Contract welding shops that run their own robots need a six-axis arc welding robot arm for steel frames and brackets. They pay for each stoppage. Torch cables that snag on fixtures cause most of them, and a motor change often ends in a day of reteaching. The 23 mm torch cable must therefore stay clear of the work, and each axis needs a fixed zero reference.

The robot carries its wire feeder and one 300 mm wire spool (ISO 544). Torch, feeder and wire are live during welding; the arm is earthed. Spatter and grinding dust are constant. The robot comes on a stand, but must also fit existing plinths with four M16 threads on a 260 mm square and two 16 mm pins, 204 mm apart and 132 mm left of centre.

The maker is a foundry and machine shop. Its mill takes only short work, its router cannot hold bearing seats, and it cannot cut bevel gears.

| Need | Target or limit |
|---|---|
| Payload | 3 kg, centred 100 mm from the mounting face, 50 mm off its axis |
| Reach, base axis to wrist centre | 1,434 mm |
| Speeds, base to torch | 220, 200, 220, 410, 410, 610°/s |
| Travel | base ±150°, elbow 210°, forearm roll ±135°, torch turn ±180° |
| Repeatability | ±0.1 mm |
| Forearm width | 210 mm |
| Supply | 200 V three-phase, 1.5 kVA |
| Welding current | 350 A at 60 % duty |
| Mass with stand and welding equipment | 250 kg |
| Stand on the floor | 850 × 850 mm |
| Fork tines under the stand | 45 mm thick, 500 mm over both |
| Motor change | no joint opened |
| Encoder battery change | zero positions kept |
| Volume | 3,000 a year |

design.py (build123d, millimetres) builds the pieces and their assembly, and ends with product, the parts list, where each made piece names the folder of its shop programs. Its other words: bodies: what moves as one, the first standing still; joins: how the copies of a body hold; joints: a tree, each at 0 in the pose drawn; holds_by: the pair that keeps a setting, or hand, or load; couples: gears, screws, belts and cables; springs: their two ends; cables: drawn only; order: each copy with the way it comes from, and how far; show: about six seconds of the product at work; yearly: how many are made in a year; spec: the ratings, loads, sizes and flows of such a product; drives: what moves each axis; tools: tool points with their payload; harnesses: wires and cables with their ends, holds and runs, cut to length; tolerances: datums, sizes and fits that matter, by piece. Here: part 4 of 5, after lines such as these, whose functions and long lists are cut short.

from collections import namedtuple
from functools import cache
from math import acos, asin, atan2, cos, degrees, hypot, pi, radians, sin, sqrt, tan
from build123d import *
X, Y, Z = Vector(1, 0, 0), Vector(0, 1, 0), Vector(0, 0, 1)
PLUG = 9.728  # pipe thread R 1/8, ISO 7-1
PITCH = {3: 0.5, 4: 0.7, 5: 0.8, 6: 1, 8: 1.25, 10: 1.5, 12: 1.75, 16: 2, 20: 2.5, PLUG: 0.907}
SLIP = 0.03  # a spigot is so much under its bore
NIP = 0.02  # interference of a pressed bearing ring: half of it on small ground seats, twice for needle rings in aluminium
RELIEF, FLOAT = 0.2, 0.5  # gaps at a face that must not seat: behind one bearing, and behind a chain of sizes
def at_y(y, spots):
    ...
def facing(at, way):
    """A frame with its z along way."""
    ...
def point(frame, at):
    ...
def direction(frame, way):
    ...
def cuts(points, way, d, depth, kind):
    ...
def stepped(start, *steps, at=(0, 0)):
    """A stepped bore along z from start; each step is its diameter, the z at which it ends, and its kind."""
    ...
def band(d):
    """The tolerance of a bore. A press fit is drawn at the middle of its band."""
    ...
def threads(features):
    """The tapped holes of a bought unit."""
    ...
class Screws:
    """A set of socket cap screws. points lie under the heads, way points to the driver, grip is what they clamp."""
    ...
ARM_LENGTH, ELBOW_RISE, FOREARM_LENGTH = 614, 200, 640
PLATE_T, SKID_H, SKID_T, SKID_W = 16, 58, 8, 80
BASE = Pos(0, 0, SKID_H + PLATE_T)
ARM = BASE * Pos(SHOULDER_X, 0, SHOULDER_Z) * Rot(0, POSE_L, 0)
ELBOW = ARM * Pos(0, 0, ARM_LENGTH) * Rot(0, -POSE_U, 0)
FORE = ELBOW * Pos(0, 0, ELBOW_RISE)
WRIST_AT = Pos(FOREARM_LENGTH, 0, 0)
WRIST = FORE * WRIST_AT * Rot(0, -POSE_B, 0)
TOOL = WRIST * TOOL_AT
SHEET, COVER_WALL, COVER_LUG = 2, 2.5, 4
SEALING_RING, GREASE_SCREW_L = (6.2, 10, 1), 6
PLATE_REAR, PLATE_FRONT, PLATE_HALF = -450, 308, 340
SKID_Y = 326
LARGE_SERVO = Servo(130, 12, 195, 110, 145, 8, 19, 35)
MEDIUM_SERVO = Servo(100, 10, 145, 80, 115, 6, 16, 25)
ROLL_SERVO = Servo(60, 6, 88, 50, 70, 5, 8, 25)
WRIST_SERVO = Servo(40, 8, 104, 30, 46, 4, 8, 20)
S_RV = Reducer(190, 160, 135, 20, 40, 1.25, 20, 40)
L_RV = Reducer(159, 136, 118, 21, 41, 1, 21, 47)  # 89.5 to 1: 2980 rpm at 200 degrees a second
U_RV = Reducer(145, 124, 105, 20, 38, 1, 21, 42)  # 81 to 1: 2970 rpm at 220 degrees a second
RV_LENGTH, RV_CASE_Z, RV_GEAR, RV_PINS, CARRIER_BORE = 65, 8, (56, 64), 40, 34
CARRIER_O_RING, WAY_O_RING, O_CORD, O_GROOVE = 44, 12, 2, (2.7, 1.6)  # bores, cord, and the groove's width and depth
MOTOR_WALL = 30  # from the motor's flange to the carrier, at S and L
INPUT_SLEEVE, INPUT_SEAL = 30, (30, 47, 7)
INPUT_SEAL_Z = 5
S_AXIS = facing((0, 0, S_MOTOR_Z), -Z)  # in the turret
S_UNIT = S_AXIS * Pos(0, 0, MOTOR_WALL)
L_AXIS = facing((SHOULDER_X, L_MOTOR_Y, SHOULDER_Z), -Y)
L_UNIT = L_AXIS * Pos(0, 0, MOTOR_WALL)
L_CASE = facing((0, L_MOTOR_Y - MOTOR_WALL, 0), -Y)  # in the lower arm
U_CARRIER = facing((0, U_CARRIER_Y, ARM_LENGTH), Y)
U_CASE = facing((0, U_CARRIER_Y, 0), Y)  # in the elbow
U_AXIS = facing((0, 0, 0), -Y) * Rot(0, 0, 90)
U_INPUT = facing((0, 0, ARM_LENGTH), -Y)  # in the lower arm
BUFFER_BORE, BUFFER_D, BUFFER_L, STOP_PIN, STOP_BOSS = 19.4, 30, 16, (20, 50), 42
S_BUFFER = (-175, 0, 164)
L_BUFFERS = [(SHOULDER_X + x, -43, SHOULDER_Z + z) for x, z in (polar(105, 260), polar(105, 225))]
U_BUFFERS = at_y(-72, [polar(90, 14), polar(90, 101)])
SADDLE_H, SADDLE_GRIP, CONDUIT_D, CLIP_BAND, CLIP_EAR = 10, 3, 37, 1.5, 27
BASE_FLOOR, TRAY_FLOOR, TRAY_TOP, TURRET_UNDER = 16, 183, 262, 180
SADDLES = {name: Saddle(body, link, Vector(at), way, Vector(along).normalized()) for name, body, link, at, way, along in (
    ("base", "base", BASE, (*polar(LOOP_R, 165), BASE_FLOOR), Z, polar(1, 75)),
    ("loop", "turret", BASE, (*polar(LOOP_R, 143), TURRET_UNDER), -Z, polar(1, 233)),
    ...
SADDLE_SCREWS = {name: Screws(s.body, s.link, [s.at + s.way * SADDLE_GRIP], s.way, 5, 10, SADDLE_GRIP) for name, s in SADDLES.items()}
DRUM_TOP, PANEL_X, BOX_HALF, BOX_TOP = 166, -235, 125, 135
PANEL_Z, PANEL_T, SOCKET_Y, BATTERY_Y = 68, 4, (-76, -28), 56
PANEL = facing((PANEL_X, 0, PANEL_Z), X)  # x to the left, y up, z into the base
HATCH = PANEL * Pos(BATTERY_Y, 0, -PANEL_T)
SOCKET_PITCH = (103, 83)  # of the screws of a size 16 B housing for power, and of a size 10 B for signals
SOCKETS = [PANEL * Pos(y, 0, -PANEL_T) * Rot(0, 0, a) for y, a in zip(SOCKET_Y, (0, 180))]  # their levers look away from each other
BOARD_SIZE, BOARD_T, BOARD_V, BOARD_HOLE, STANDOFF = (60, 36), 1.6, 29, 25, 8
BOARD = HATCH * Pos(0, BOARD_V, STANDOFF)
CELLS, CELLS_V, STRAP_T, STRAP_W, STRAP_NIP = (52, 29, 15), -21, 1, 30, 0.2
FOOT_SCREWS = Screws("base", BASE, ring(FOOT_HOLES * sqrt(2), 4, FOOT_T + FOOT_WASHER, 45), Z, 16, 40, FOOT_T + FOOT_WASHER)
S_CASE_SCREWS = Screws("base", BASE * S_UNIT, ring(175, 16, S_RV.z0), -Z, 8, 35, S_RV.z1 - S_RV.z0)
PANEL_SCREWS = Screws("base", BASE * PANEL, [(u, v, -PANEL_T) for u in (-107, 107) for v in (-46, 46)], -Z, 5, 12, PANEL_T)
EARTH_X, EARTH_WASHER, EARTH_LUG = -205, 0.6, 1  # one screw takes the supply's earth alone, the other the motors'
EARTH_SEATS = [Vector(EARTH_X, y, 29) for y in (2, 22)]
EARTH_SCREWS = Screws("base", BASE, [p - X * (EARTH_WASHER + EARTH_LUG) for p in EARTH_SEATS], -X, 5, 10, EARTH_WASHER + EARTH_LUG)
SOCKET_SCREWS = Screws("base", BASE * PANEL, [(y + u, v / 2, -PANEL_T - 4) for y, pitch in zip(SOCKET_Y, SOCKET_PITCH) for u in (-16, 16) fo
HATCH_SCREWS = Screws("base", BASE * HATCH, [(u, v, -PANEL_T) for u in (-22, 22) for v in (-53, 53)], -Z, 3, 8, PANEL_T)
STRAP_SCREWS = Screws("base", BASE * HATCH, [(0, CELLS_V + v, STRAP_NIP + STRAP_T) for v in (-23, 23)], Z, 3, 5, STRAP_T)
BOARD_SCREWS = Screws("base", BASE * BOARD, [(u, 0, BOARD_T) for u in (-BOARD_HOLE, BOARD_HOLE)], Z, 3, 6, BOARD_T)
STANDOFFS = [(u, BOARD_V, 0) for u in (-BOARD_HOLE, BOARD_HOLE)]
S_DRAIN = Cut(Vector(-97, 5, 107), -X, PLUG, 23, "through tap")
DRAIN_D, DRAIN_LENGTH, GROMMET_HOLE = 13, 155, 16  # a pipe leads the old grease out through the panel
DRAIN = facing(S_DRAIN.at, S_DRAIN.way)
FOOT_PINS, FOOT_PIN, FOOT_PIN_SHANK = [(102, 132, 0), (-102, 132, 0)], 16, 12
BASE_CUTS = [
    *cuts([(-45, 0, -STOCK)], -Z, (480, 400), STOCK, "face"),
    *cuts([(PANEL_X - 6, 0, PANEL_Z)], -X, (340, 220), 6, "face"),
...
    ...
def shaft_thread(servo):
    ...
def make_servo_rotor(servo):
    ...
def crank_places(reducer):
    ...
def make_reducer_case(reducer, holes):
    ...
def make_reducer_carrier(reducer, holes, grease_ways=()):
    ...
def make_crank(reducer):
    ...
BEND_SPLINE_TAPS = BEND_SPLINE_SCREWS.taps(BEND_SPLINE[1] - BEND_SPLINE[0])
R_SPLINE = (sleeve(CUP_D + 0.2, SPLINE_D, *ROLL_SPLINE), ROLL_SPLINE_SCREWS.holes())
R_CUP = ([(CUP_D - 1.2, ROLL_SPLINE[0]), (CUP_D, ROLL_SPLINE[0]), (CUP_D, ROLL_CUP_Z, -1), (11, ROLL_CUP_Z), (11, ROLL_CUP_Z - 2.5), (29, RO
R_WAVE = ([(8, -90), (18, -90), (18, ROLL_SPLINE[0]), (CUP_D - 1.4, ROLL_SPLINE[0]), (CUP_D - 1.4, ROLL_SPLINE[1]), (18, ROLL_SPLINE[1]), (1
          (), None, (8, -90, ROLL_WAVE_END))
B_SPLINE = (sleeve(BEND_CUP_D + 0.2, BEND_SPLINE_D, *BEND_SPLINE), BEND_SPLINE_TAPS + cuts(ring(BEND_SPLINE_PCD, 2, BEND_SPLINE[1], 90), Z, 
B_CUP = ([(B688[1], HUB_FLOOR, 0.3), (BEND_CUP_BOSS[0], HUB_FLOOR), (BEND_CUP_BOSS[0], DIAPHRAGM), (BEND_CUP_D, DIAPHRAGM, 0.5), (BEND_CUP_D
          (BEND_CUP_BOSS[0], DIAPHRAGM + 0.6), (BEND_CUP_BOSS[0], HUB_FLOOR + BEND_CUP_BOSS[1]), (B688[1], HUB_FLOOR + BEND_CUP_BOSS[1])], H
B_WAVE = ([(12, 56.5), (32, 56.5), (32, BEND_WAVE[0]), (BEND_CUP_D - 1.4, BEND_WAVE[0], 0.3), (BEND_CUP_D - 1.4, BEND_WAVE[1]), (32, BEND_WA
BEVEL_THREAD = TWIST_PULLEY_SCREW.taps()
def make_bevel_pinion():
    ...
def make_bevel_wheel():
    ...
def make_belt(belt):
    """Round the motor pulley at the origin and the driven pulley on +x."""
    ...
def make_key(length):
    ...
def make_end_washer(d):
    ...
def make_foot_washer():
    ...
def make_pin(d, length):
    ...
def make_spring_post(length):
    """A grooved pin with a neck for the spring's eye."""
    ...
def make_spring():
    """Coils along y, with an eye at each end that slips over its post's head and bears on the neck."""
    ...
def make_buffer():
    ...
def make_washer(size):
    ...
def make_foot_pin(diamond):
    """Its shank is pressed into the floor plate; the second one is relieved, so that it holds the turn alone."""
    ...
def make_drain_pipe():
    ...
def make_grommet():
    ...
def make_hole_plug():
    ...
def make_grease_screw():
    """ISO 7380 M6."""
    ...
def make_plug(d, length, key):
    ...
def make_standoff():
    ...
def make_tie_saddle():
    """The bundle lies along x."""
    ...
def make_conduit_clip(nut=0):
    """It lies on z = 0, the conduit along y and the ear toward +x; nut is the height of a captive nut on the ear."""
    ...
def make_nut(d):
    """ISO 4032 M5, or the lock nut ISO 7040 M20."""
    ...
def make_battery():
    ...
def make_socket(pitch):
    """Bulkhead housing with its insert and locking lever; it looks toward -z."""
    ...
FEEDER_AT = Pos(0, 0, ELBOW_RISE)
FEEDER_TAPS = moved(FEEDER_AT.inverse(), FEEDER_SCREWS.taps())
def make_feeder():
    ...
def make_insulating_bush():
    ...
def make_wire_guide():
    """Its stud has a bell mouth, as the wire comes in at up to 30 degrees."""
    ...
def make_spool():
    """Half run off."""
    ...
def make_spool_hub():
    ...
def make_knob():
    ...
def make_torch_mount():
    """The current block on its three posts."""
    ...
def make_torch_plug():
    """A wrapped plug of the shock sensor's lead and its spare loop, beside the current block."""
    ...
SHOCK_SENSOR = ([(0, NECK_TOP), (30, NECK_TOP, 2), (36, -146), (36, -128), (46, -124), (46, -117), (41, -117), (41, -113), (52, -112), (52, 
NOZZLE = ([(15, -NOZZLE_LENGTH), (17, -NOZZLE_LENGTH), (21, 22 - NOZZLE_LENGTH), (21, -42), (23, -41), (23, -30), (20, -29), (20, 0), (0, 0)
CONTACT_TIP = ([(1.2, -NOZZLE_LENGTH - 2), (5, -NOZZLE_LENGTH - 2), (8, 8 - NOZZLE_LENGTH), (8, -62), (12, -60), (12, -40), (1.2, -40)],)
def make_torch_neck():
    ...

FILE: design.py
# ================================================================ Assembly


def lift(z):
    return Pos(0, 0, z)


def flipped(z):
    return Pos(0, 0, z) * Rot(180, 0, 0)


def belt_place(x, y):
    return FORE * facing((x, y, MOTOR_Z), -Y) * Rot(0, 0, degrees(atan2(-MOTOR_Z, FOREARM_LENGTH - x)))


SKIDS = [Pos((PLATE_FRONT + PLATE_REAR) / 2, 0) * Rot(0, 0, a) * Pos(0, SKID_Y) for a in (180, 0)]
S_MOTOR, S_GEAR, L_MOTOR, L_GEAR, U_MOTOR, U_GEAR = BASE * S_AXIS, BASE * S_UNIT, BASE * L_AXIS, BASE * L_UNIT, ELBOW * U_AXIS, ARM * U_CARRIER
R_AXIS, R_DRIVE, R_SHAFT = ELBOW * ROLL, ELBOW * ROLL_DRIVE, ELBOW * ROLL_PINION
R_MOTOR, R_TUBE = R_DRIVE * lift(ROLL_MOTOR_Z), R_AXIS * Rot(0, 0, TUBE_TURN)
B_AXIS, T_COLUMN, T_SHAFT = FORE * WRIST_AT * RIGHT, WRIST * COLUMN, WRIST * COLUMN_SHAFT
BUFFERS = [BASE * Pos(S_BUFFER), *(BASE * facing(p, -Y) for p in L_BUFFERS), *(ELBOW * facing(p, -Y) for p in U_BUFFERS)]
PLUGS = [BASE * DRAIN * lift(DRAIN_LENGTH)] + [link * facing(c.at, c.way) for link, c in ((BASE, S_FILLER), (ARM * L_CASE, L_FILLER), (U_GEAR, U_FILLER), (ELBOW, R_FILLER), (BASE, L_VENT), (ELBOW, U_VENT), (ELBOW, R_VENT))]
GREASE_SCREWS = [link * facing(c.at, c.way) for link, ports in ((B_AXIS, B_PORTS), (TOOL, [T_FILLER])) for c in ports]
CLIPS = [BASE * SIDE_CLIP, *(ARM * at for at in ARM_CLIPS)]
S_GREASE_WAY = cuts([point(S_AXIS.inverse(), S_FILLER.at)], -Z, 5, RV_GEAR[0], "drill")
U_GREASE_WAY = cuts([(U_FILLER.at.X, U_FILLER.at.Y, 0)], -Z, 5, RV_GEAR[0], "drill")
BEARINGS = {
    ROLL_BEARING: [R_AXIS * lift(ROLL_BEARING_Z)], B6906: [R_DRIVE * lift(-53)], B6905: [R_DRIVE * lift(-15)],
    B6812: [B_AXIS * lift(RIGHT_BEARING_Z)], B71812: [TOOL * lift(BELL_FACE), TOOL * lift(BELL_FACE + B71812[2])], B6811: [WRIST * LEFT * lift(LEFT_BEARING_Z)], B6902: [B_AXIS * lift(INPUT_BEARING_Z)],
    B688: [B_AXIS * lift(HUB_BEARING_Z), WRIST * LEFT * lift(PIVOT_Z[0]), WRIST * LEFT * lift(PIVOT_Z[1] - B688[2])],
    B6804: [T_COLUMN * lift(BALL_Z)], NA4902: [T_COLUMN * lift(NEEDLE_Z[0])], NA4901: [T_COLUMN * lift(NEEDLE_Z[1])]}


def rings(size, outer):
    return [place * make_ring(size, outer) for place in BEARINGS[size]]


def copies(piece, places):
    return [place * piece for place in places]


if __name__ == "__main__":
    assembly = Compound(children=[
        lift(SKID_H) * make_floor_plate(),  # Floor plate-1
        *copies(make_skid_web(), [at * lift((SKID_H + SKID_T) / 2) for at in SKIDS]),  # Skid web
        *copies(make_skid_foot(), [at * lift(SKID_T / 2) for at in SKIDS]),  # Skid foot
        BASE * make_base(),  # Base-1
        *copies(make_foot_washer(), [BASE * Pos(p) for p in FOOT_SCREWS.points]),  # Foot washer
        BASE * PANEL * lift(-PANEL_T) * make_connector_panel(),  # Connector panel-1
        BASE * SOCKETS[0] * make_socket(SOCKET_PITCH[0]),  # Power socket-1
        BASE * SOCKETS[1] * make_socket(SOCKET_PITCH[1]),  # Panel socket-1
        *copies(make_washer((5.3, 10, EARTH_WASHER)), [BASE * facing(p, -X) for p in EARTH_SEATS]),  # Earth washer
        BASE * DRAIN * make_drain_pipe(),  # Drain pipe-1
        BASE * DRAIN * lift(S_DRAIN.at.X - PANEL_X) * make_grommet(),  # Drain grommet-1
        BASE * Pos(FOOT_PINS[0]) * make_foot_pin(False),  # Locating pin-1
        BASE * Pos(FOOT_PINS[1]) * make_foot_pin(True),  # Diamond pin-1
        BASE * HATCH * lift(-PANEL_T) * make_battery_hatch(),  # Battery hatch-1
        BASE * HATCH * Pos(0, CELLS_V) * make_battery(),  # Battery pack-1
        BASE * HATCH * Pos(0, CELLS_V) * make_battery_strap(),  # Battery strap-1
        *copies(make_standoff(), [BASE * HATCH * Pos(at) for at in STANDOFFS]),  # Standoff
        BASE * BOARD * make_battery_board(),  # Battery board-1
        BASE * make_turret(),  # Turret-1
        S_MOTOR * make_motor_base(),  # Motor base-1
        BASE * lift(TRAY_TOP) * make_tray_lid(),  # Tray lid-1
        BASE * SIDE_COVER_AT * make_side_cover(),  # Side cover-1
        BASE * facing(at_y(SIDE_Y - SHEET, [HOLE_PLUG_AT])[0], -Y) * make_hole_plug(),  # Hole plug-1
        BASE * Pos(*RATING_PLATE_AT, TRAY_TOP + SHEET) * make_rating_plate(),  # Rating plate-1
        ARM * make_lower_arm(),  # Lower arm-1
        ELBOW * make_elbow_casing(),  # Elbow casing-1
        ELBOW * facing((0, CABLE_BOX_Y, 0), -Y) * make_cable_box_cover(),  # Cable box cover-1
        R_AXIS * lift(CASE_REAR - SHEET) * make_rear_cover(),  # Rear cover-1
        FORE * make_forearm(),  # Forearm-1
        FORE * facing((0, -RIGHT_FACE, 0), -Y) * make_right_belt_cover(),  # Right belt cover-1
        FORE * facing((0, LEFT_FACE, 0), Y) * make_left_belt_cover(),  # Left belt cover-1
        FORE * PORT * make_port_cover(),  # Port cover-1
        WRIST * make_wrist_body(),  # Wrist body-1

        *copies(make_servo_case(MEDIUM_SERVO), [S_MOTOR, U_MOTOR]),  # Servo motor 450 W
        *copies(make_servo_rotor(MEDIUM_SERVO), [S_MOTOR, ARM * U_INPUT]),  # Servo rotor 450 W
        L_MOTOR * make_servo_case(LARGE_SERVO),  # Servo motor 850 W-1
        L_MOTOR * make_servo_rotor(LARGE_SERVO),  # Servo rotor 850 W-1
        S_MOTOR * make_s_input_gear(),  # S input gear-1
        L_MOTOR * make_l_input_gear(),  # L input gear-1
        ARM * U_INPUT * make_u_input_gear(),  # U input gear-1
        *copies(make_lip_seal(INPUT_SEAL), [at * lift(INPUT_SEAL_Z) for at in (S_MOTOR, L_MOTOR, U_MOTOR)]),  # Input seal
        S_GEAR * make_reducer_case(S_RV, S_CASE_SCREWS.holes()),  # S reducer case-1
        S_GEAR * make_reducer_carrier(S_RV, S_CARRIER_SCREWS.taps(), S_GREASE_WAY),  # S reducer carrier-1
        *copies(make_crank(S_RV), [S_GEAR * at for at in crank_places(S_RV)]),  # S reducer crank gear
        ARM * L_CASE * make_reducer_case(L_RV, L_CASE_SCREWS.taps(20)),  # L reducer case-1
        L_GEAR * make_reducer_carrier(L_RV, L_CARRIER_SCREWS.taps()),  # L reducer carrier-1
        *copies(make_crank(L_RV), [L_GEAR * at for at in crank_places(L_RV)]),  # L reducer crank gear
        ELBOW * U_CASE * make_reducer_case(U_RV, U_CASE_SCREWS.holes()),  # U reducer case-1
        U_GEAR * make_reducer_carrier(U_RV, U_CARRIER_SCREWS.taps(), U_GREASE_WAY),  # U reducer carrier-1

        *copies(make_crank(U_RV), [U_GEAR * at for at in crank_places(U_RV)]),  # U reducer crank gear
        *copies(make_o_ring(CARRIER_O_RING), [S_GEAR, L_GEAR, U_GEAR]),  # Carrier O-ring
        *copies(make_o_ring(WAY_O_RING), [S_GEAR * Pos(S_GREASE_WAY[0].at), U_GEAR * Pos(U_GREASE_WAY[0].at)]),  # Grease way O-ring
        *copies(make_buffer(), BUFFERS),  # Stop buffer
        *copies(make_pin(*STOP_PIN), [at * lift(BUFFER_L - STOP_PIN[1]) for at in BUFFERS]),  # Stop pin
        *copies(make_plug(PLUG, 8, 5), PLUGS),  # Grease plug
        *copies(make_grease_screw(), [at * lift(SEALING_RING[2]) for at in GREASE_SCREWS]),  # Grease screw
        *copies(make_washer(SEALING_RING), GREASE_SCREWS),  # Sealing ring
        *copies(make_tie_saddle(), [s.link * Plane(s.at, s.along, s.way).location for s in SADDLES.values()]),  # Tie saddle
        CLIPS[0] * make_conduit_clip(),  # Conduit clip-1
        *copies(make_conduit_clip(CLIP_NUT), CLIPS[1:]),  # Arm conduit clip
        BASE * Pos(SADDLES["lid"].at) * flipped(-SHEET) * make_nut(5),  # Saddle nut-1

        R_AXIS * make_roll_housing(),  # Roll housing-1
        R_AXIS * make_seal_flange(),  # Seal flange-1
        R_AXIS * make_roll_shaft(),  # Roll shaft-1
        R_AXIS * make_roll_gear(),  # Roll gear-1
        R_TUBE * make_guide_tube(),  # Guide tube-1
        R_AXIS * flipped(22) * make_lip_seal(FRONT_SEAL),  # Roll front seal-1
        R_AXIS * lift(-45) * make_lip_seal(REAR_SEAL),  # Roll rear seal-1
        R_DRIVE * make_pinion_housing(),  # Pinion housing-1
        R_DRIVE * make_roll_motor_plate(),  # Roll motor plate-1
        R_DRIVE * lift(DRIVE_REAR - GASKET) * make_roll_gasket(),  # Roll gasket-1
        R_DRIVE * lift(-99) * make_lip_seal(MOTOR_SEAL),  # Roll motor seal-1
        R_DRIVE * make_end_cap(),  # End cap-1
        R_SHAFT * make_roll_pinion(),  # Roll pinion-1
        R_SHAFT * make_scissor_gear(),  # Scissor gear-1
        R_SHAFT * make_scissor_collar(),  # Scissor collar-1
        *copies(make_spring_post(SPRING_PIN[1]), [R_SHAFT * Pos(*at, PINION_FACE[1] - SPRING_PIN[1]) for at in DRIVE_PINS]),  # Long spring post
        *copies(make_spring_post(16), [R_SHAFT * Pos(*at, PINION_FACE[1] - SPRING_PIN[1]) for at in SCISSOR_PINS]),  # Short spring post
        *copies(make_spring(), [R_SHAFT * Rot(0, 0, a) * Pos(SPRING_R, 0, SPRING_Z) for a in (0, 180)]),  # Scissor spring
        R_DRIVE * round_piece(*R_SPLINE),  # R circular spline-1
        R_SHAFT * round_piece(*R_CUP),  # R flexspline-1
        R_DRIVE * round_piece(*R_WAVE),  # R wave generator-1
        R_MOTOR * make_servo_case(ROLL_SERVO),  # Roll servo motor-1
        R_MOTOR * make_servo_rotor(ROLL_SERVO),  # Roll servo rotor-1

        *copies(make_servo_case(WRIST_SERVO), [FORE * B_MOTOR, FORE * T_MOTOR]),  # Wrist servo motor
        *copies(make_servo_rotor(WRIST_SERVO), [FORE * B_MOTOR, FORE * T_MOTOR]),  # Wrist servo rotor
        *copies(make_wrist_motor_plate(), [FORE * B_MOTOR, FORE * T_MOTOR]),  # Wrist motor plate
        FORE * B_MOTOR * lift(BELT_OUT) * make_b_motor_pulley(),  # B motor pulley-1
        FORE * T_MOTOR * lift(BELT_OUT) * make_t_motor_pulley(),  # T motor pulley-1
        FORE * T_MOTOR * lift(BELT_OUT) * make_flywheel(),  # Flywheel-1
        B_AXIS * lift(B_BELT_Y) * make_b_pulley(),  # B pulley-1
        WRIST * LEFT * lift(T_BELT_Y) * make_t_pulley(),  # T pulley-1
        belt_place(B_MOTOR_X, -B_BELT_Y) * make_belt(B_BELT),  # B belt-1
        belt_place(T_MOTOR_X, T_BELT_Y) * make_belt(T_BELT),  # T belt-1
        WRIST * LEFT * lift(BEVEL_END + FLOAT) * make_end_washer(4),  # End washer M4-1
        WRIST * RIGHT * make_bend_hub(),  # Bend hub-1
        B_AXIS * make_bend_input_housing(),  # Bend input housing-1
        B_AXIS * make_bend_input_shaft(),  # Bend input shaft-1
        B_AXIS * round_piece(*B_SPLINE),  # B circular spline-1
        WRIST * RIGHT * round_piece(*B_CUP),  # B flexspline-1
        B_AXIS * round_piece(*B_WAVE),  # B wave generator-1
        WRIST * LEFT * make_wrist_pivot(),  # Wrist pivot-1
        WRIST * LEFT * make_bearing_spacer(),  # Bearing spacer-1
        WRIST * LEFT * make_bevel_pinion(),  # Bevel pinion-1
        T_SHAFT * make_bevel_wheel(),  # Bevel wheel-1
        *copies(make_washer(BEVEL_SHIM), [T_SHAFT * lift(BALL_Z + 8), WRIST * LEFT * lift(PIVOT_Z[0] - BEVEL_SHIM[2])]),  # Bevel shim
        T_SHAFT * make_twist_shaft(),  # Twist shaft-1
        *copies(make_key(KEY_LENGTH), [T_SHAFT * Pos(KEY_SEAT, 0, z) for z in KEY_Z]),  # Key
        WRIST * LEFT * Pos(KEY_SEAT, 0, BEVEL_END - 3) * make_key(6),  # Short key-1
        *copies(make_end_washer(3), [T_SHAFT * flipped(SHAFT_Z[0]), T_SHAFT * lift(SHAFT_Z[1])]),  # End washer M3
        T_SHAFT * make_twist_pinion(),  # Twist pinion-1
        T_COLUMN * lift(COLUMN_TOP) * make_cap_gasket(),  # Cap gasket-1
        T_COLUMN * lift(COLUMN_TOP + GASKET) * make_column_cap(),  # Column cap-1
        TOOL * make_output_gear(),  # Output gear-1
        TOOL * make_twist_housing(),  # Twist housing-1
        TOOL * lift(34) * make_bearing_cover(),  # Bearing cover-1
        TOOL * make_tool_flange(),  # Tool flange-1
        TOOL * flipped(64) * make_lip_seal(UPPER_SEAL),  # Twist upper seal-1
        TOOL * lift(5.5) * make_lip_seal(LOWER_SEAL),  # Twist lower seal-1
        *copies(make_pin(*DOWEL), [TOOL * Pos(at) * lift(-DOWEL[1] / 2) for at in FLANGE_PINS + TOOL_PIN]),  # Dowel

        *rings(ROLL_BEARING, True),  # Crossed roller outer ring
        *rings(ROLL_BEARING, False),  # Crossed roller inner ring
        *rings(B6906, True),  # Bearing 6906 outer ring
        *rings(B6906, False),  # Bearing 6906 inner ring
        *rings(B6905, True),  # Bearing 6905 outer ring
        *rings(B6905, False),  # Bearing 6905 inner ring
        *rings(B6812, True),  # Bearing 6812 outer ring
        *rings(B6812, False),  # Bearing 6812 inner ring
        *rings(B71812, True),  # Bearing 71812 outer ring
        *rings(B71812, False),  # Bearing 71812 inner ring
        *rings(B6811, True),  # Bearing 6811 outer ring
        *rings(B6811, False),  # Bearing 6811 inner ring
        *rings(B6902, True),  # Bearing 6902 outer ring
        *rings(B6902, False),  # Bearing 6902 inner ring
        *rings(B688, True),  # Bearing 688 outer ring
        *rings(B688, False),  # Bearing 688 inner ring
        *rings(B6804, True),  # Bearing 6804 outer ring
        *rings(B6804, False),  # Bearing 6804 inner ring
        *rings(NA4902, True),  # Needle bearing 4902 outer ring
        *rings(NA4902, False),  # Needle bearing 4902 inner ring
        *rings(NA4901, True),  # Needle bearing 4901 outer ring
        *rings(NA4901, False),  # Needle bearing 4901 inner ring

        TOOL * make_torch_insulator(),  # Torch insulator-1
        TOOL * make_torch_mount(),  # Torch mount-1
        *copies(make_torch_plug(), [TOOL * Rot(0, 0, a) for a in (90, 270)]),  # Torch lead wrap
        TOOL * round_piece(*SHOCK_SENSOR),  # Shock sensor-1
        TORCH * make_torch_neck(),  # Torch neck-1
        TORCH * NECK_END * round_piece(*NOZZLE),  # Gas nozzle-1
        TORCH * NECK_END * round_piece(*CONTACT_TIP),  # Contact tip-1
        ELBOW * FEEDER_BRACKET_AT * make_feeder_bracket(),  # Feeder bracket-1
        ELBOW * INSULATOR_AT * make_feeder_insulator(),  # Feeder insulator-1
        *copies(make_insulating_bush(), [ELBOW * Pos(p) for p in FEEDER_SCREWS.points]),  # Insulating bush
        ELBOW * FEEDER_AT * make_feeder(),  # Wire feeder-1
        BASE * SPOOL_BRACKET_AT * make_spool_bracket(),  # Spool bracket-1
        BASE * facing(TIP_SCREW.points[0], Y) * make_washer(TIP_WASHER),  # Tip washer-1
        BASE * GUIDE * make_guide_block(),  # Guide block-1
        BASE * GUIDE * Pos(0, GUIDE_Y) * make_wire_guide(),  # Conduit socket-1
        BASE * SPOOL * make_spool_case(),  # Spool case-1
        BASE * SPOOL * make_spool_lid(),  # Spool lid-1
        BASE * SPOOL * make_spool_axle(),  # Spool axle-1
        BASE * SPOOL * lift(CASE_BACK) * make_washer((AXLE_JOURNAL + 1.2, AXLE_D, BRAKE_T)),  # Friction washer-1
        BASE * SPOOL * make_spool_hub(),  # Spool hub-1
        BASE * SPOOL * lift(HUB_POCKET[1]) * make_washer(THRUST_WASHER),  # Thrust washer-1
        BASE * SPOOL * lift(BRAKE_SPRING_Z) * make_washer(BRAKE_SPRING),  # Brake spring-1
        BASE * SPOOL * lift(BRAKE_SPRING_Z + BRAKE_SPRING[2]) * make_nut(AXLE_THREAD[0]),  # Brake nut-1
        BASE * SPOOL * make_spool(),  # Wire spool-1
        BASE * SPOOL * lift(CASE_FRONT) * make_knob(),  # Star knob-1

        *screws(3, 5),  # Screw M3x5
        *screws(3, 6),  # Screw M3x6
        *screws(3, 8),  # Screw M3x8
        *screws(3, 12),  # Screw M3x12
        *screws(4, 8),  # Screw M4x8
        *screws(4, 10),  # Screw M4x10
        *screws(4, 12),  # Screw M4x12
        *screws(4, 16),  # Screw M4x16
        *screws(5, 8),  # Screw M5x8
        *screws(5, 10),  # Screw M5x10
        *screws(5, 12),  # Screw M5x12
        *screws(5, 14),  # Screw M5x14
        *screws(5, 16),  # Screw M5x16
        *screws(5, 25),  # Screw M5x25
        *screws(6, 8),  # Screw M6x8
        *screws(6, 12),  # Screw M6x12
        *screws(6, 16),  # Screw M6x16
        *screws(6, 20),  # Screw M6x20
        *screws(6, 30),  # Screw M6x30
        *screws(6, 35),  # Screw M6x35
        *screws(6, 40),  # Screw M6x40
        *screws(6, 55),  # Screw M6x55
        *screws(6, 70),  # Screw M6x70
        *screws(6, 80),  # Screw M6x80
        *screws(8, 20),  # Screw M8x20
        *screws(8, 25),  # Screw M8x25
        *screws(8, 35),  # Screw M8x35
        *screws(10, 25),  # Screw M10x25
        *screws(10, 35),  # Screw M10x35
        *screws(12, 30),  # Screw M12x30
        *screws(16, 40),  # Screw M16x40
    ])


# ================================================================ Pieces, bodies and order of assembly

BLUE, BLACK = "#1f5fae paint", "black paint"
MADE = {  # material, finish: pieces
    ("mild steel S235", "#5c7fa8 paint"): ["Floor plate", "Skid web", "Skid foot"],
    ("cast iron", BLUE): ["Base"],
    ("aluminium A356", BLUE): ["Turret", "Lower arm", "Elbow casing", "Forearm", "Wrist body"],
    ("aluminium A380", BLUE): ["Right belt cover", "Left belt cover", "Cable box cover"],
    ("steel DC01", BLUE): ["Tray lid", "Side cover", "Rear cover", "Port cover"],
    ("mild steel S235", BLUE): ["Connector panel", "Battery hatch", "Column cap"],
    ("steel DC01", "zinc steel"): ["Battery strap", "Wrist motor plate"],
    ("structural steel S355", "zinc steel"): ["Bearing cover"],
    ("mild steel S235", BLACK): ["Spool bracket", "Feeder bracket"],
    ("aluminium 6061-T6", BLUE): ["Motor base", "Roll housing", "Seal flange", "Pinion housing", "Roll motor plate", "Twist housing"],
    ("aluminium 6061-T6", "aluminium"): ["Guide tube", "Bend input housing", "B motor pulley", "T motor pulley", "B pulley", "T pulley", "Spool axle"],
    ("case-hardening steel 16MnCr5", "bright steel"): ["S input gear", "L input gear", "U input gear", "Roll gear", "Roll pinion", "Scissor gear", "Twist pinion", "Output gear"],
    ("alloy steel 42CrMo4", "blackened steel"): ["Roll shaft", "Tool flange"],
    ("alloy steel 42CrMo4", "bright steel"): ["Bend hub", "Bend input shaft", "Wrist pivot", "Twist shaft"],
    ("free-cutting steel 11SMnPb30", "blackened steel"): ["Scissor collar", "Flywheel", "Bearing spacer"],
    ("phenolic laminate", "#5a4632 plastic"): ["Torch insulator", "Feeder insulator", "Guide block"],
    ("aluminium 5052-H32", "aluminium"): ["Rating plate"],
    ("rubber NBR", "black rubber"): ["Roll gasket", "Cap gasket"],
    ("ABS", "#1b1c1d plastic"): ["Spool case", "Spool lid"],
    ("FR4", "green plastic"): ["Battery board"]}
BEARING_KINDS = {  # name: size, as sold, grams
    "Crossed roller": (ROLL_BEARING, "crossed roller bearing 110 x 145 x 16, 41 kN", 760),
    "Bearing 6906": (B6906, "ball bearing 6906 C3, 30 x 47 x 9", 50), "Bearing 6905": (B6905, "ball bearing 6905, 25 x 42 x 9", 42),
    "Bearing 6812": (B6812, "thin section ball bearing 6812, sealed, 60 x 78 x 10, 11.4 kN", 104), "Bearing 6811": (B6811, "thin section ball bearing 6811, sealed, 55 x 72 x 9, 8.5 kN", 82),
    "Bearing 71812": (B71812, "angular contact ball bearing 71812 AC, 60 x 78 x 10, 12.7 kN, of a pair matched back to back with light preload", 100),
    "Bearing 6902": (B6902, "ball bearing 6902 C3, sealed, 15 x 28 x 7", 16), "Bearing 688": (B688, "ball bearing 688, sealed, 8 x 16 x 5", 4), "Bearing 6804": (B6804, "ball bearing 6804 C3, 20 x 32 x 7", 18),
    "Needle bearing 4902": (NA4902, "needle bearing NA4902, 15 x 28 x 13", 35), "Needle bearing 4901": (NA4901, "needle bearing NA4901, 12 x 24 x 13", 26)}


def bought(name, material, finish, grams, taps=(), **more):
    return {"bought": name, "material": material, "finish": finish, "grams": grams, **({"threads": threads(taps)} if taps else {}), **more}


def stud(d, z0, z1):
    return {"male": True, "d": d, "pitch": PITCH[d], "from": [0, 0, z0], "to": [0, 0, z1]}


def servo_pieces(case, rotor, servo, rating, grams):
    name = f"AC servo motor 200 V {rating}, with 17-bit absolute encoder"
    return {case: bought(name, "steel", "#1d1b1a paint", 0.8 * grams, servo_holes(servo)), rotor: bought(name, "steel", "bright steel", 0.2 * grams, shaft_thread(servo))}


def reducer_pieces(axis, rating, grams, case_taps, carrier_screws):
    name = f"two-stage cycloidal reducer with main bearings, {rating}"
    return {f"{axis} reducer case": bought(name, "alloy steel", "#173f78 paint", 0.42 * grams, case_taps),
            f"{axis} reducer carrier": bought(name, "alloy steel", "grey steel", 0.53 * grams, carrier_screws.taps()),
            f"{axis} reducer crank gear": bought(name, "alloy steel", "bright steel", 0.025 * grams)}


def wave_pieces(axis, rating, grams, spline_taps=()):
    name = f"strain wave reducer, {rating}"
    return {f"{axis} circular spline": bought(name, "cast iron", "grey steel", grams[0], spline_taps), f"{axis} flexspline": bought(name, "alloy steel", "bright steel", grams[1]),
            f"{axis} wave generator": bought(name, "bearing steel", "bright steel", grams[2])}


TORCH_NAME = "MIG robot torch 350 A, air cooled, with shock sensor"
BEVEL_NAME = "lapped bevel gear pair, module 1, 15 and 30 teeth, case hardened"  # the shop has no bevel gear generator
PIECES = {
    **{name: {"folder": name.lower().replace(" ", "_"), "material": material, "finish": finish} for (material, finish), names in MADE.items() for name in names},

    **{s.piece: {"bought": f"ISO4762 M{s.d}x{s.length}", "finish": "blackened steel"} for s in Screws.sets},
    **{f"{name} {side} ring": bought(sold, "bearing steel", "ground steel", share * grams) for name, (_, sold, grams) in BEARING_KINDS.items() for side, share in (("outer", 0.55), ("inner", 0.45))},
    **{name: bought("rotary shaft seal {} x {} x {}, nbr".format(*size), "rubber", "black rubber", round(size[1] / 4)) for name, size in (
        ("Input seal", INPUT_SEAL), ("Roll front seal", FRONT_SEAL), ("Roll rear seal", REAR_SEAL), ("Roll motor seal", MOTOR_SEAL), ("Twist upper seal", UPPER_SEAL), ("Twist lower seal", LOWER_SEAL))},
    **servo_pieces("Servo motor 450 W", "Servo rotor 450 W", MEDIUM_SERVO, "450 W, 2.86 N m, with 24 V brake 4.5 N m", 4900),
    **servo_pieces("Servo motor 850 W", "Servo rotor 850 W", LARGE_SERVO, "850 W, 5.39 N m, with 24 V brake 12 N m", 7800),
    **servo_pieces("Roll servo motor", "Roll servo rotor", ROLL_SERVO, "100 W flat, 0.32 N m, with 24 V brake 0.49 N m", 900),
    **servo_pieces("Wrist servo motor", "Wrist servo rotor", WRIST_SERVO, "100 W, 0.32 N m, with 24 V brake 0.32 N m", 700),
    **reducer_pieces("S", "190 x 65, 80 to 1, 412 N m, moment 1666 N m", 9300, (), S_CARRIER_SCREWS),
    **reducer_pieces("L", "159 x 65, 89.5 to 1, 412 N m, moment 1660 N m", 6300, L_CASE_SCREWS.taps(20), L_CARRIER_SCREWS),
    **reducer_pieces("U", "145 x 65, 81 to 1, 167 N m, moment 882 N m", 4700, (), U_CARRIER_SCREWS),
    **wave_pieces("R", "short cup set with keyed hub, size 17, 50 to 1, 16 N m", (65, 28, 45)), **wave_pieces("B", "ultra-flat set, size 20, 50 to 1, 17 N m", (68, 22, 50), BEND_SPLINE_TAPS),
    "Bevel pinion": bought(BEVEL_NAME, "alloy steel", "bright steel", 15, BEVEL_THREAD), "Bevel wheel": bought(BEVEL_NAME, "alloy steel", "bright steel", 33),
    "B belt": bought("timing belt S4.5M, 4.5 mm pitch, 6 wide, endless, 711 long, 158 teeth", "rubber", "black rubber", 9, flexible=True),
    "T belt": bought("timing belt S4.5M, 4.5 mm pitch, 6 wide, endless, 932 long, 207 teeth", "rubber", "black rubber", 12, flexible=True),
    **{name: bought(f"O-ring {bore} x {O_CORD} NBR", "rubber NBR", "black rubber", bore / 80) for name, bore in (("Carrier O-ring", CARRIER_O_RING), ("Grease way O-ring", WAY_O_RING))},
    "Stop buffer": bought("stop buffer sleeve 30 x 16 for a 20 mm pin, polyurethane 95 Shore A", "TPU", "black rubber", 8),
    "Stop pin": bought("hardened dowel pin ISO 8734, 20 x 50", "alloy steel", "ground steel", 123),
    "Locating pin": bought("hardened locating pin, round head 16 g6, shank 12 p6", "alloy steel", "ground steel", 30),
    "Diamond pin": bought("hardened locating pin, diamond head 16 g6, shank 12 p6", "alloy steel", "ground steel", 25),
    "Drain pipe": bought("pipe extension R1/8, male and female, 155 long", "steel", "zinc steel", 125, threads=[stud(PLUG, 3, -7), *threads(stepped(DRAIN_LENGTH, (PLUG, DRAIN_LENGTH - 10, "tap")))]),
    "Drain grommet": bought("push-in grommet 13 x 16 x 4, nbr", "rubber NBR", "black rubber", 1.2), "Hole plug": bought("push-in plug for a 10 mm hole", "TPE", "#d8d8d4 plastic", 0.8),
    "Earth washer": bought("serrated lock washer DIN 6798 A 5.3", "spring steel", "zinc steel", 0.3), "Sealing ring": bought("sealing ring DIN 7603 A 6 x 10", "copper", "copper", 0.4),
    "Bevel shim": bought("precision shim 8 x 11, from a set of 0.1 to 0.5 thick", "steel", "bright steel", 0.1),
    "Grease plug": bought("taper screw plug DIN906 R1/8", "steel", "zinc steel", 4, threads=[stud(PLUG, 0, -8)]),
    "End cap": bought("rubber-covered sealing cap 30 x 5", "rubber", "black rubber", 5),
    "Long spring post": bought("necked spring anchor pin DIN 1469 5 x 25", "steel", "bright steel", 3.7), "Short spring post": bought("necked spring anchor pin DIN 1469 5 x 16", "steel", "bright steel", 2.3),
    "Dowel": {"bought": "ISO2338 4x10"}, "Grease screw": {"bought": f"ISO7380 M6x{GREASE_SCREW_L}"}, "Foot washer": bought("hardened washer EN 14399-5, 17 x 30 x 4", "steel", "blackened steel", 15),
    "Scissor spring": bought("extension spring with eyes, 1.8 x 9, 10 coils, initial tension 35 N, free length 30, fitted 35.4", "spring steel", "bright steel", 5.5),
    "Key": bought("parallel key JIS B 1301, 3 x 3 x 7", "steel", "bright steel", 0.5), "Short key": bought("parallel key JIS B 1301, 3 x 3 x 6", "steel", "bright steel", 0.4),
    "End washer M4": bought("large washer ISO 7093 M4", "steel", "zinc steel", 0.8), "End washer M3": bought("shaft end washer 3.4 x 12 x 1", "steel", "zinc steel", 0.8),
    "Standoff": bought("hexagon standoff M3 x 8, male and female", "brass", "brass", 1.5, threads=[stud(3, 0, -4), *threads(stepped(STANDOFF, (3, STANDOFF - 6, "tap")))]),
    "Tie saddle": bought("screw-on cable tie saddle 22 x 14, for M5", "PA6", "black plastic", 2.5), "Saddle nut": {"bought": "ISO4032 M5"},
    "Conduit clip": bought("P-clip DIN 3016 for 37 mm, band 15", "steel", "zinc steel", 30),
    "Arm conduit clip": bought("P-clip for 37 mm, band 15, with captive nut M6", "steel", "zinc steel", 33, cuts([(CLIP_EAR, 0, 2 * CLIP_BAND)], -Z, 6, CLIP_NUT, "through tap")),
    "Battery pack": bought("lithium encoder backup battery, two ER6 cells in parallel, 3.6 V, with lead", "PVC", "#6a3fa0 plastic", 40),
    "Power socket": bought("heavy-duty bulkhead connector, size 16 B, 40 pins and leading earth, 500 V 16 A", "aluminium", "grey paint", 230),
    "Panel socket": bought("heavy-duty bulkhead socket, size 10 B, 42 contacts and earth, 250 V 10 A", "aluminium", "grey paint", 160),
    "Torch mount": bought(TORCH_NAME, "steel", "#4a4038 paint", 400, POST_SCREWS.taps()), "Torch lead wrap": bought(TORCH_NAME, "PVC", "#ddd3bc plastic", 20),
    "Shock sensor": bought(TORCH_NAME, "steel", "#5c4a38 paint", 380), "Torch neck": bought(TORCH_NAME, "copper", "black rubber", 210),
    "Gas nozzle": bought(TORCH_NAME, "copper", "chrome", 110), "Contact tip": bought(TORCH_NAME, "copper", "copper", 30),
    "Wire feeder": bought("four-roll wire feeder 24 V 60 W with gas valve", "aluminium", "#2c2c30 paint", 3600, FEEDER_TAPS),
    "Insulating bush": bought("insulating collar bush for M6, 8 x 10, collar 15 x 2", "phenolic laminate", "#5a4632 plastic", 0.6),
    "Conduit socket": bought("wire conduit quick coupling M12, with hardened inlet", "steel", "blackened steel", 60, threads=[stud(GUIDE_THREAD, GUIDE_BLOCK[2] / 2, -GUIDE_BLOCK[2] / 2)]),
    "Spool hub": bought("insulating hub for D 300 wire spools, with drive pin", "PA6-GF30", "black plastic", 150),
    "Friction washer": bought("friction washer 31 x 50 x 2", "phenolic laminate", "#5a4632 plastic", 4), "Thrust washer": {"bought": "ISO7089 M20"}, "Brake nut": {"bought": "ISO7040 M20"},
    "Brake spring": bought("compression spring 3 x 28, 4 active coils, ground ends, free length 40, fitted 30", "spring steel", "zinc steel", 26),
    "Tip washer": bought("large washer ISO 7093 M6", "steel", "zinc steel", 2.8),
    "Wire spool": bought("spool D 300 with welding wire 1.2", "steel", "copper", 7500, prop=True),
    "Star knob": bought("star knob 63 with stud M10 x 18", "PA6", "black plastic", 60, threads=[stud(10, 0, 1 - KNOB_STUD - CASE_WALL)])}

PIECES["Spool axle"]["threads"] = [stud(AXLE_THREAD[0], CASE_FRONT - CASE_WALL, CASE_FRONT - CASE_WALL - AXLE_THREAD[1]), *threads(SPOOL_AXLE_CUTS)]

ORDER, BODIES, JOINS = [], {"base": []}, []


def put(body, names, frame=Location(), way=Z, travel=40, press=None):
    """A step of the order. It also enters the copies on their body, and a press fit among the joins."""
    names = [n if n[-1].isdigit() and "-" in n[-3:] or n[0] == "@" else n + "-1" for n in names.split(", ")]
    for name, on in zip(names, body.split(", ") * len(names)):
        if name[0] != "@":
            BODIES.setdefault(on, []).append(name)
        if press:
            JOINS.append([name, press + "-1", "press"])
    return {"put": names, "from": direction(frame, way), "travel": travel}


def tighten(*sets, reach=35):
    return [put(s.body, ", ".join(s.copies), s.frame, s.way, s.length + reach) for s in sets]


def saddles(*names, reach=35):
    steps = []
    for name in names:
        s = SADDLES[name]
        steps += [put(s.body, f"Tie saddle-{list(SADDLES).index(name) + 1}", s.link, s.way, reach + 10), *tighten(SADDLE_SCREWS[name], reach=reach)]
    return steps


def stops(body, casting, *numbers):
    return [step for k in numbers for step in (put(body, f"Stop pin-{k}", BUFFERS[k - 1], press=casting), put(body, f"Stop buffer-{k}", BUFFERS[k - 1], travel=25))]


def grease_screws(body, *numbers):
    return [put(body, f"{name}-{k}", GREASE_SCREWS[k - 1]) for k in numbers for name in ("Sealing ring", "Grease screw")]


def group(name, steps, frame, way, travel):
    """What is built on the bench, and then put in as one."""
    return [{"group": name, "steps": steps}, put("", "@" + name, frame, way, travel)]


def bearing(name, number, housing, shaft, way, travel=40):
    """Both rings of a bearing; housing and shaft are each a body and the piece that the ring is pressed to, or None if it slides into its seat."""
    names = [f"{name} {side} ring-{number}" for side in ("outer", "inner")]
    JOINS.extend([ring_name, seat + "-1", "press"] for ring_name, (_, seat) in zip(names, (housing, shaft)) if seat)
    return put(f"{housing[0]}, {shaft[0]}", ", ".join(names), BEARINGS[BEARING_KINDS[name][0]][number - 1], way, travel)


def reducer(axis, case, carrier, frame, way):
    return put(f"{case}, {carrier}, {axis} crank 1, {axis} crank 2", f"{axis} reducer case, {axis} reducer carrier, {axis} reducer crank gear-1, {axis} reducer crank gear-2", frame, way, 90)


def main_motor(axis, body, watts, number, frame, gear_screw, flange_screws):
    steps = [put(f"{body}, {axis} rotor", f"Servo motor {watts} W-{number}, Servo rotor {watts} W-{number}"), put(f"{axis} rotor", f"{axis} input gear", frame), *tighten(gear_screw)]
    return [*group(f"{axis} motor", steps, frame, -Z, 480 if axis == "S" else 290), *tighten(flange_screws)]


def wrist_motor(axis, number, frame, screw_sets, extra=()):
    steps = [put(f"forearm, {axis} rotor", f"Wrist servo motor-{number}, Wrist servo rotor-{number}"), put("forearm", f"Wrist motor plate-{number}", frame), *tighten(screw_sets[0]),
             *(extra or [put(f"{axis} rotor", f"{axis} motor pulley", frame)]), *tighten(screw_sets[1])]
    return [*group(f"{axis} motor", steps, frame, Z, 135), *tighten(screw_sets[2])]


ORDER += [  # stand, base, S and L axes
    put("base", "Skid foot-1, Skid foot-2"), put("base", "Skid web-1, Skid web-2"), put("base", "Floor plate"), put("base", "Locating pin, Diamond pin", press="Floor plate"), put("base", "Base"),
    put("base", "Foot washer-1, Foot washer-2, Foot washer-3, Foot washer-4"), *tighten(FOOT_SCREWS),
    put("base", "Drain pipe", PLUGS[0], Z, 160), put("base", "Grease plug-1", PLUGS[0]), *stops("base", "Base", 1),
    *saddles("base", reach=170), reducer("S", "base", "turret", BASE, Z), *tighten(S_CASE_SCREWS), put("turret", "Carrier O-ring-1, Grease way O-ring-1"),
    *group("turret", [put("turret", "Turret"), put("turret", "Motor base", BASE, -Z, 60), *tighten(MOTOR_BASE_SCREWS), *saddles("loop", "tray", "well", reach=150), put("turret", "Conduit clip-1", BASE, -Y, 70), *tighten(SIDE_CLIP_SCREW, reach=70)], BASE, Z, 40),
    *tighten(S_CARRIER_SCREWS, reach=130), put("base", "Earth washer-1, Earth washer-2", BASE, -X), *tighten(EARTH_SCREWS),
    put("turret", "Grease plug-2", travel=130), put("turret", "Input seal-1", travel=130, press="Motor base"), *main_motor("S", "turret", 450, 1, S_MOTOR, S_GEAR_SCREW, S_MOTOR_SCREWS),
    put("turret", "Carrier O-ring-2", L_GEAR), reducer("L", "lower arm", "turret", L_GEAR, Z), *tighten(L_CARRIER_SCREWS),
    put("turret", "Input seal-2", L_MOTOR, -Z, press="Turret"), *main_motor("L", "turret", 850, 1, L_MOTOR, L_GEAR_SCREW, L_MOTOR_SCREWS),
    *stops("turret", "Turret", 2, 3),
    put("lower arm", "Lower arm", ARM, -Y, 70), *tighten(L_CASE_SCREWS), put("lower arm", "Grease plug-3, Grease plug-4", ARM, -Y), put("turret", "Grease plug-6")]
ORDER += [  # U axis
    *group("elbow", [put("elbow", "Elbow casing"), reducer("U", "elbow", "lower arm", ELBOW, -Y), *tighten(U_CASE_SCREWS), put("lower arm", "Carrier O-ring-3, Grease way O-ring-2", ELBOW, -Y),
                     *stops("elbow", "Elbow casing", 4, 5), *saddles("pocket", "roll", reach=28)], ELBOW, Y, 60),
    *tighten(U_CARRIER_SCREWS), put("elbow", "Input seal-3", ELBOW, Y, press="Elbow casing"), *main_motor("U", "elbow", 450, 2, U_MOTOR, U_GEAR_SCREW, U_MOTOR_SCREWS)]

ORDER += [  # R axis
    put("elbow", "Roll rear seal", R_AXIS, Z, 60, "Elbow casing"),
    *group("roll cartridge", [put("elbow", "Roll housing"), bearing("Crossed roller", 1, ("elbow", None), ("forearm", None), Z), put("forearm", "Roll shaft", R_AXIS),
                              put("forearm", "Roll gear", R_AXIS, -Z), *tighten(RING_GEAR_SCREWS)], R_AXIS, Z, 60),
    *tighten(ROLL_HOUSING_SCREWS), put("elbow", "Seal flange", R_AXIS), *tighten(SEAL_FLANGE_SCREWS), put("elbow", "Roll front seal", R_AXIS, press="Seal flange"),
    *group("pinion cartridge", [
        put("R pinion", "Roll pinion"), put("R pinion", "Scissor gear", R_DRIVE, -Z), put("R pinion", "Long spring post-1, Long spring post-2", R_DRIVE, -Z, press="Roll pinion"),
        put("R pinion", "Short spring post-1, Short spring post-2", R_DRIVE, -Z, press="Scissor gear"), put("R pinion", "Scissor spring-1, Scissor spring-2", R_DRIVE, -Z, 15),
        put("R pinion", "Scissor collar", R_DRIVE, -Z), bearing("Bearing 6906", 1, ("elbow", "Pinion housing"), ("R pinion", "Roll pinion"), -Z),
        bearing("Bearing 6905", 1, ("elbow", None), ("R pinion", "Roll pinion"), Z), put("elbow", "Pinion housing", R_DRIVE, -Z),
        put("R pinion", "R flexspline", R_DRIVE, -Z), *tighten(ROLL_CUP_SCREWS), put("elbow", "R circular spline", R_DRIVE, -Z), *tighten(ROLL_SPLINE_SCREWS)], R_DRIVE, -Z, 90),
    *tighten(DRIVE_SCREWS), put("elbow", "Roll gasket", R_DRIVE, -Z),
    *group("R motor", [put("elbow", "Roll motor plate"), put("elbow", "Roll motor seal", R_DRIVE, -Z, press="Roll motor plate"), put("elbow, R rotor", "Roll servo motor, Roll servo rotor", R_DRIVE, -Z),
                       *tighten(ROLL_MOTOR_SCREWS), put("R rotor", "R wave generator", R_DRIVE), *tighten(ROLL_WAVE_SCREW)], R_DRIVE, -Z, 40),
    *tighten(ROLL_PLATE_SCREWS), put("elbow", "End cap", R_DRIVE, press="Elbow casing"), *(put("elbow", f"Grease plug-{k}", PLUGS[k - 1]) for k in (5, 7, 8))]
WRIST_STEPS = [  # the needle bearings' inner rings are pressed on the shaft beforehand; here each bearing goes in whole
    put("wrist", "Wrist body"), bearing("Needle bearing 4901", 1, ("wrist", "Wrist body"), ("T shaft", "Twist shaft"), -Z, 65),
    bearing("Needle bearing 4902", 1, ("wrist", "Wrist body"), ("T shaft", "Twist shaft"), Z, 95),
    *group("twist shaft", [put("T shaft", "Twist shaft"), bearing("Bearing 6804", 1, ("wrist", "Wrist body"), ("T shaft", "Twist shaft"), -Z, 150),
                           put("T shaft", "Bevel shim-1", T_SHAFT), put("T shaft", "Key-1, Key-2", T_SHAFT, X)], WRIST, Z, 215),
    put("T shaft", "Bevel wheel", WRIST, Z, 70), put("T shaft", "End washer M3-2", WRIST, Z, 70), *tighten(WHEEL_SCREW, reach=65),
    put("T shaft", "Twist pinion", WRIST, -Z, 50), put("T shaft", "End washer M3-1", WRIST, -Z), *tighten(PINION_SCREW), put("wrist", "Twist upper seal", WRIST, -Z, 60, "Wrist body"),
    *group("output cartridge", [
        put("wrist", "Twist housing"), *(bearing("Bearing 71812", k, ("wrist", None), ("flange", "Output gear"), Z) for k in (1, 2)),
        put("wrist", "Bearing cover", TOOL), *tighten(BEARING_COVER_SCREWS), put("flange", "Output gear", TOOL), put("wrist", "Twist lower seal", TOOL, -Z, press="Twist housing"),
        put("flange", "Dowel-1, Dowel-2", TOOL, -Z), put("flange", "Tool flange", TOOL, -Z), *tighten(FLANGE_SCREWS)], TOOL, -Z, 70),
    *tighten(TWIST_HOUSING_SCREWS), put("wrist", "Cap gasket", WRIST), put("wrist", "Column cap", WRIST), *tighten(CAP_SCREWS, VENT_SCREW, BELL_SCREW), *grease_screws("wrist", 3)]
FOREARM_STEPS = [
    put("forearm", "Forearm"), put("forearm", "Guide tube", FORE, -X, 75, "Forearm"), *group("wrist", WRIST_STEPS, FORE, X, 130),
    *group("pivot", [put("wrist", "Wrist pivot"), bearing("Bearing 6811", 1, ("forearm", None), ("wrist", "Wrist pivot"), -Z), bearing("Bearing 688", 2, ("wrist", "Wrist pivot"), ("T input", None), -Z),
                     put("T input", "Bevel shim-2", FORE, -Y), put("T input", "Bevel pinion", FORE, -Y), put("T input", "Bearing spacer", FORE, Y), bearing("Bearing 688", 3, ("wrist", None), ("T input", None), Z)], FORE, Y, 40),
    *tighten(PIVOT_SCREWS),
    *group("hub", [put("wrist", "Bend hub"), bearing("Bearing 6812", 1, ("forearm", None), ("wrist", "Bend hub"), -Z), bearing("Bearing 688", 1, ("wrist", "Bend hub"), ("B input", None), Z)], B_AXIS, Z, 40),
    put("wrist", "B flexspline", B_AXIS), *tighten(HUB_SCREWS),
    *group("bend input", [put("forearm", "Bend input housing"), bearing("Bearing 6902", 1, ("forearm", "Bend input housing"), ("B input", "Bend input shaft"), -Z),
                          put("B input", "Bend input shaft", B_AXIS, -Z), put("B input", "B wave generator", B_AXIS, -Z, press="Bend input shaft"),
                          put("forearm", "B circular spline", B_AXIS, -Z), *tighten(BEND_SPLINE_SCREWS)], B_AXIS, Z, 40),
    *tighten(BEND_HOUSING_SCREWS), *grease_screws("forearm", 1, 2),
    *wrist_motor("T", 2, FORE * T_MOTOR, (T_MOTOR_SCREWS, T_PULLEY_SCREW, T_PLATE_SCREWS),
                 group("flywheel", [put("T rotor", "T motor pulley"), put("T rotor", "Flywheel", FORE, -Y)], FORE, Y, 40)),
    put("forearm", "T belt", FORE, Y), put("T input", "Short key", FORE, Y), put("T input", "T pulley", FORE, Y), put("T input", "End washer M4", FORE, Y), *tighten(TWIST_PULLEY_SCREW, HOME_SCREW)]
ORDER += [*group("forearm", FOREARM_STEPS, FORE, X, 130), *tighten(FOREARM_SCREWS)]
ORDER += [  # harness clamps, panel, B motor, battery and covers
    *saddles("box", "room", "arm low", "arm high", "arm head"),
    # The arm's clips are closed on the harness guard beforehand, and are drawn in with it; their screws find the captive nuts from outside.
    *({**put("lower arm", f"Arm conduit clip-{k + 1}"), "path": [direction(ARM, move) for move in ((0, 7, 0), (0, 0, slide), (7.5, 0, 0), (0, -110, 0))]} for k, slide in enumerate((-62, 84))), *tighten(ARM_CLIP_SCREWS),
    *group("panel", [put("base", "Connector panel"), put("base", "Power socket, Panel socket, Drain grommet", BASE, -X), *tighten(SOCKET_SCREWS)], BASE, -X, 45), *tighten(PANEL_SCREWS),
    *wrist_motor("B", 1, FORE * B_MOTOR, (B_MOTOR_SCREWS, B_PULLEY_SCREW, B_PLATE_SCREWS)),  # it is plugged before it slides home
    put("forearm", "B belt", FORE, -Y), put("B input", "B pulley", FORE, -Y), *tighten(BEND_PULLEY_SCREWS),
    *group("battery", [put("base", "Battery hatch"), put("base", "Battery pack", BASE, X), put("base", "Battery strap", BASE, X), *tighten(STRAP_SCREWS),
                       put("base", "Standoff-1, Standoff-2", BASE, X), put("base", "Battery board", BASE, X), *tighten(BOARD_SCREWS)], BASE, -X, 45),
    *tighten(HATCH_SCREWS), *group("lid", [put("turret", "Tray lid"), *saddles("lid"), put("turret", "Saddle nut", BASE, -Z), put("turret", "Rating plate")], BASE, Z, 40), *tighten(LID_SCREWS),
    put("turret", "Side cover", BASE, -Y), *tighten(SIDE_SCREWS, WING_SCREWS), put("turret", "Hole plug", BASE, -Y, press="Side cover"),
    put("elbow", "Rear cover", ELBOW, -X, 12), *tighten(REAR_SCREWS), put("elbow", "Cable box cover", ELBOW, -Y, 60), *tighten(BOX_SCREWS),
    put("forearm", "Right belt cover", FORE, -Y), *tighten(RIGHT_SCREWS), put("forearm", "Left belt cover", FORE, Y), *tighten(LEFT_SCREWS), put("forearm", "Port cover", FORE), *tighten(PORT_SCREWS)]
ORDER += [  # welding equipment
    *group("feeder", [put("elbow", "Feeder bracket"), put("elbow", "Feeder insulator", ELBOW), *(put("elbow", f"Insulating bush-{k + 1}", ELBOW, -Z) for k in range(4)),
                      put("elbow", "Wire feeder", ELBOW), *tighten(FEEDER_SCREWS)], ELBOW, -X, 220), *tighten(MOUNT_SCREWS),
    *group("spool holder", [put("turret", "Spool bracket"), put("turret", "Guide block", BASE, Y), *tighten(GUIDE_SCREWS), put("turret", "Conduit socket", GUIDE), put("turret", "Tip washer", BASE, -Y), *tighten(TIP_SCREW),
                            put("turret", "Spool case", BASE, Y), *tighten(CASE_SCREWS), put("turret", "Spool axle", BASE, Y, 110), *tighten(AXLE_SCREW), put("turret", "Friction washer", BASE, Y, 150),
                            put("spool", "Spool hub", BASE, Y, 150), *(put("turret", name, BASE, Y, 80) for name in ("Thrust washer", "Brake spring", "Brake nut"))], BASE, Y, 60),
    *tighten(BRACKET_SCREWS), put("spool", "Wire spool", BASE, Y, 150), put("turret", "Spool lid", BASE, Y, 85), put("turret", "Star knob", BASE, Y),
    put("flange", "Dowel-3", TOOL, -Z),
    *group("torch", [put("flange", "Torch mount, Torch lead wrap-1, Torch lead wrap-2, Shock sensor, Torch neck, Gas nozzle, Contact tip"), put("flange", "Torch insulator", TOOL), *tighten(POST_SCREWS)], TOOL, -Z, 40),
    *({**put("flange", name), "path": [direction(TOOL, (0, 0, -19)), direction(TOOL, (2 * p.X, 2 * p.Y, 0))]} for name, p in zip(TORCH_SCREWS.copies, TORCH_SCREWS.points))]
JOINS += [[f"Skid web-{k}", other, "weld"] for k in (1, 2) for other in ("Floor plate-1", f"Skid foot-{k}")]  # stitched MAG fillets, whose beads are left off
JOINS += [["Battery pack-1", "Battery strap-1", "clamp"]]  # the strap's feet stand clear of the hatch, so its screws squeeze the pack
JOINS += [[f"Stop buffer-{k + 1}", f"Stop pin-{k + 1}", "press"] for k in range(len(BUFFERS))]
JOINS += [["Rating plate-1", "Tray lid-1", "glue"]]
JOINS += [["Flywheel-1", "T motor pulley-1", "glue"]]


def bored(features, position=0.05):
    return [{"at": c.at - c.way * (c.depth / 2), "d": c.d, "size": band(c.d), "position": position} for c in features if c.kind == "fit"]


RECHUCKED = ("Motor base", "Pinion housing")  # their seats are turned from both ends, and not ground
FITS = {"Base": bored(BASE_CUTS), "Turret": bored(TURRET_CUTS, 0.06), "Lower arm": bored(ARM_CUTS), "Elbow casing": bored(ELBOW_CUTS), "Forearm": bored(FOREARM_CUTS, 0.08), "Wrist body": bored(WRIST_CUTS, 0.03),
        **{name: [{"at": (0, 0, z), "d": d, "size": size, "position": 0.03 if d >= 100 or name in RECHUCKED else 0.02} for z, d, size in seats] for name, *seats in (
            ("Motor base", (MOTOR_WALL + 2, S_RV.carrier, "H7"), (2, MEDIUM_SERVO.spigot, "H7")),
            ("Roll housing", (1, ROLL_BEARING[1], "H7"), (-6, ROLL_SPIGOT - SLIP, "js7")), ("Seal flange", (10.5, ROLL_BEARING[1] - SLIP, "js7"), (19, FRONT_SEAL[1], "H8")),
            ("Roll shaft", (1, ROLL_BEARING[0], "h6"), (ROLL_BEARING_Z - 1, ROLL_PILOT - SLIP, "js7"), (ROLL_FACE + 1, ROLL_PILOT - SLIP, "js7")), ("Roll gear", (ROLL_BEARING_Z - 2, ROLL_PILOT, "H7")),
            ("Pinion housing", (-48, B6906[1] - NIP, "JS6"), (-72, DRIVE_SPIGOT - SLIP, "js7"), (-82, SPLINE_D, "H7"), (DRIVE_REAR + 2, 66, "H7")),
            ("Roll motor plate", (DRIVE_REAR + 0.5, 66 - SLIP, "js7"), (ROLL_MOTOR_Z + 2, ROLL_SERVO.spigot, "H7")), ("Guide tube", (TUBE_Z[1] - 8, TUBE_SEAT, "js6")),
            ("Bend hub", (RIGHT_CHEEK - 1, HUB_PILOT - SLIP, "js7")), ("Wrist pivot", (LEFT_CHEEK - 1, PIVOT_PILOT - SLIP, "js7")),
            ("Bend input housing", (66, B6902[1] - NIP, "JS6"), (57, B6812[1] - SLIP, "js7"), (61, BEND_SPLINE_D, "H7")),
            ("Twist housing", (24, B71812[1], "H6"), (24, TWIST_SPIGOT, "js6")), ("Tool flange", (7, CABLE_BORE, "H7")))},
        "Torch insulator": [{"at": (0, 0, 2), "d": CABLE_BORE - SLIP, "size": "js8"}]}


def hinge(name, on, moves, frame, way=Z, travel=None, pose=0):
    joint = {"name": name, "type": "hinge", "on": on, "moves": moves, "at": frame.position, "axis": direction(frame, way)}
    return {**joint, "range": [end - pose for end in travel]} if travel else joint


def couple(follows, drive, ratio, follower, driver, **more):
    return {"follows": follows, "drive": drive, "ratio": ratio, "between": [follower, driver], **more}
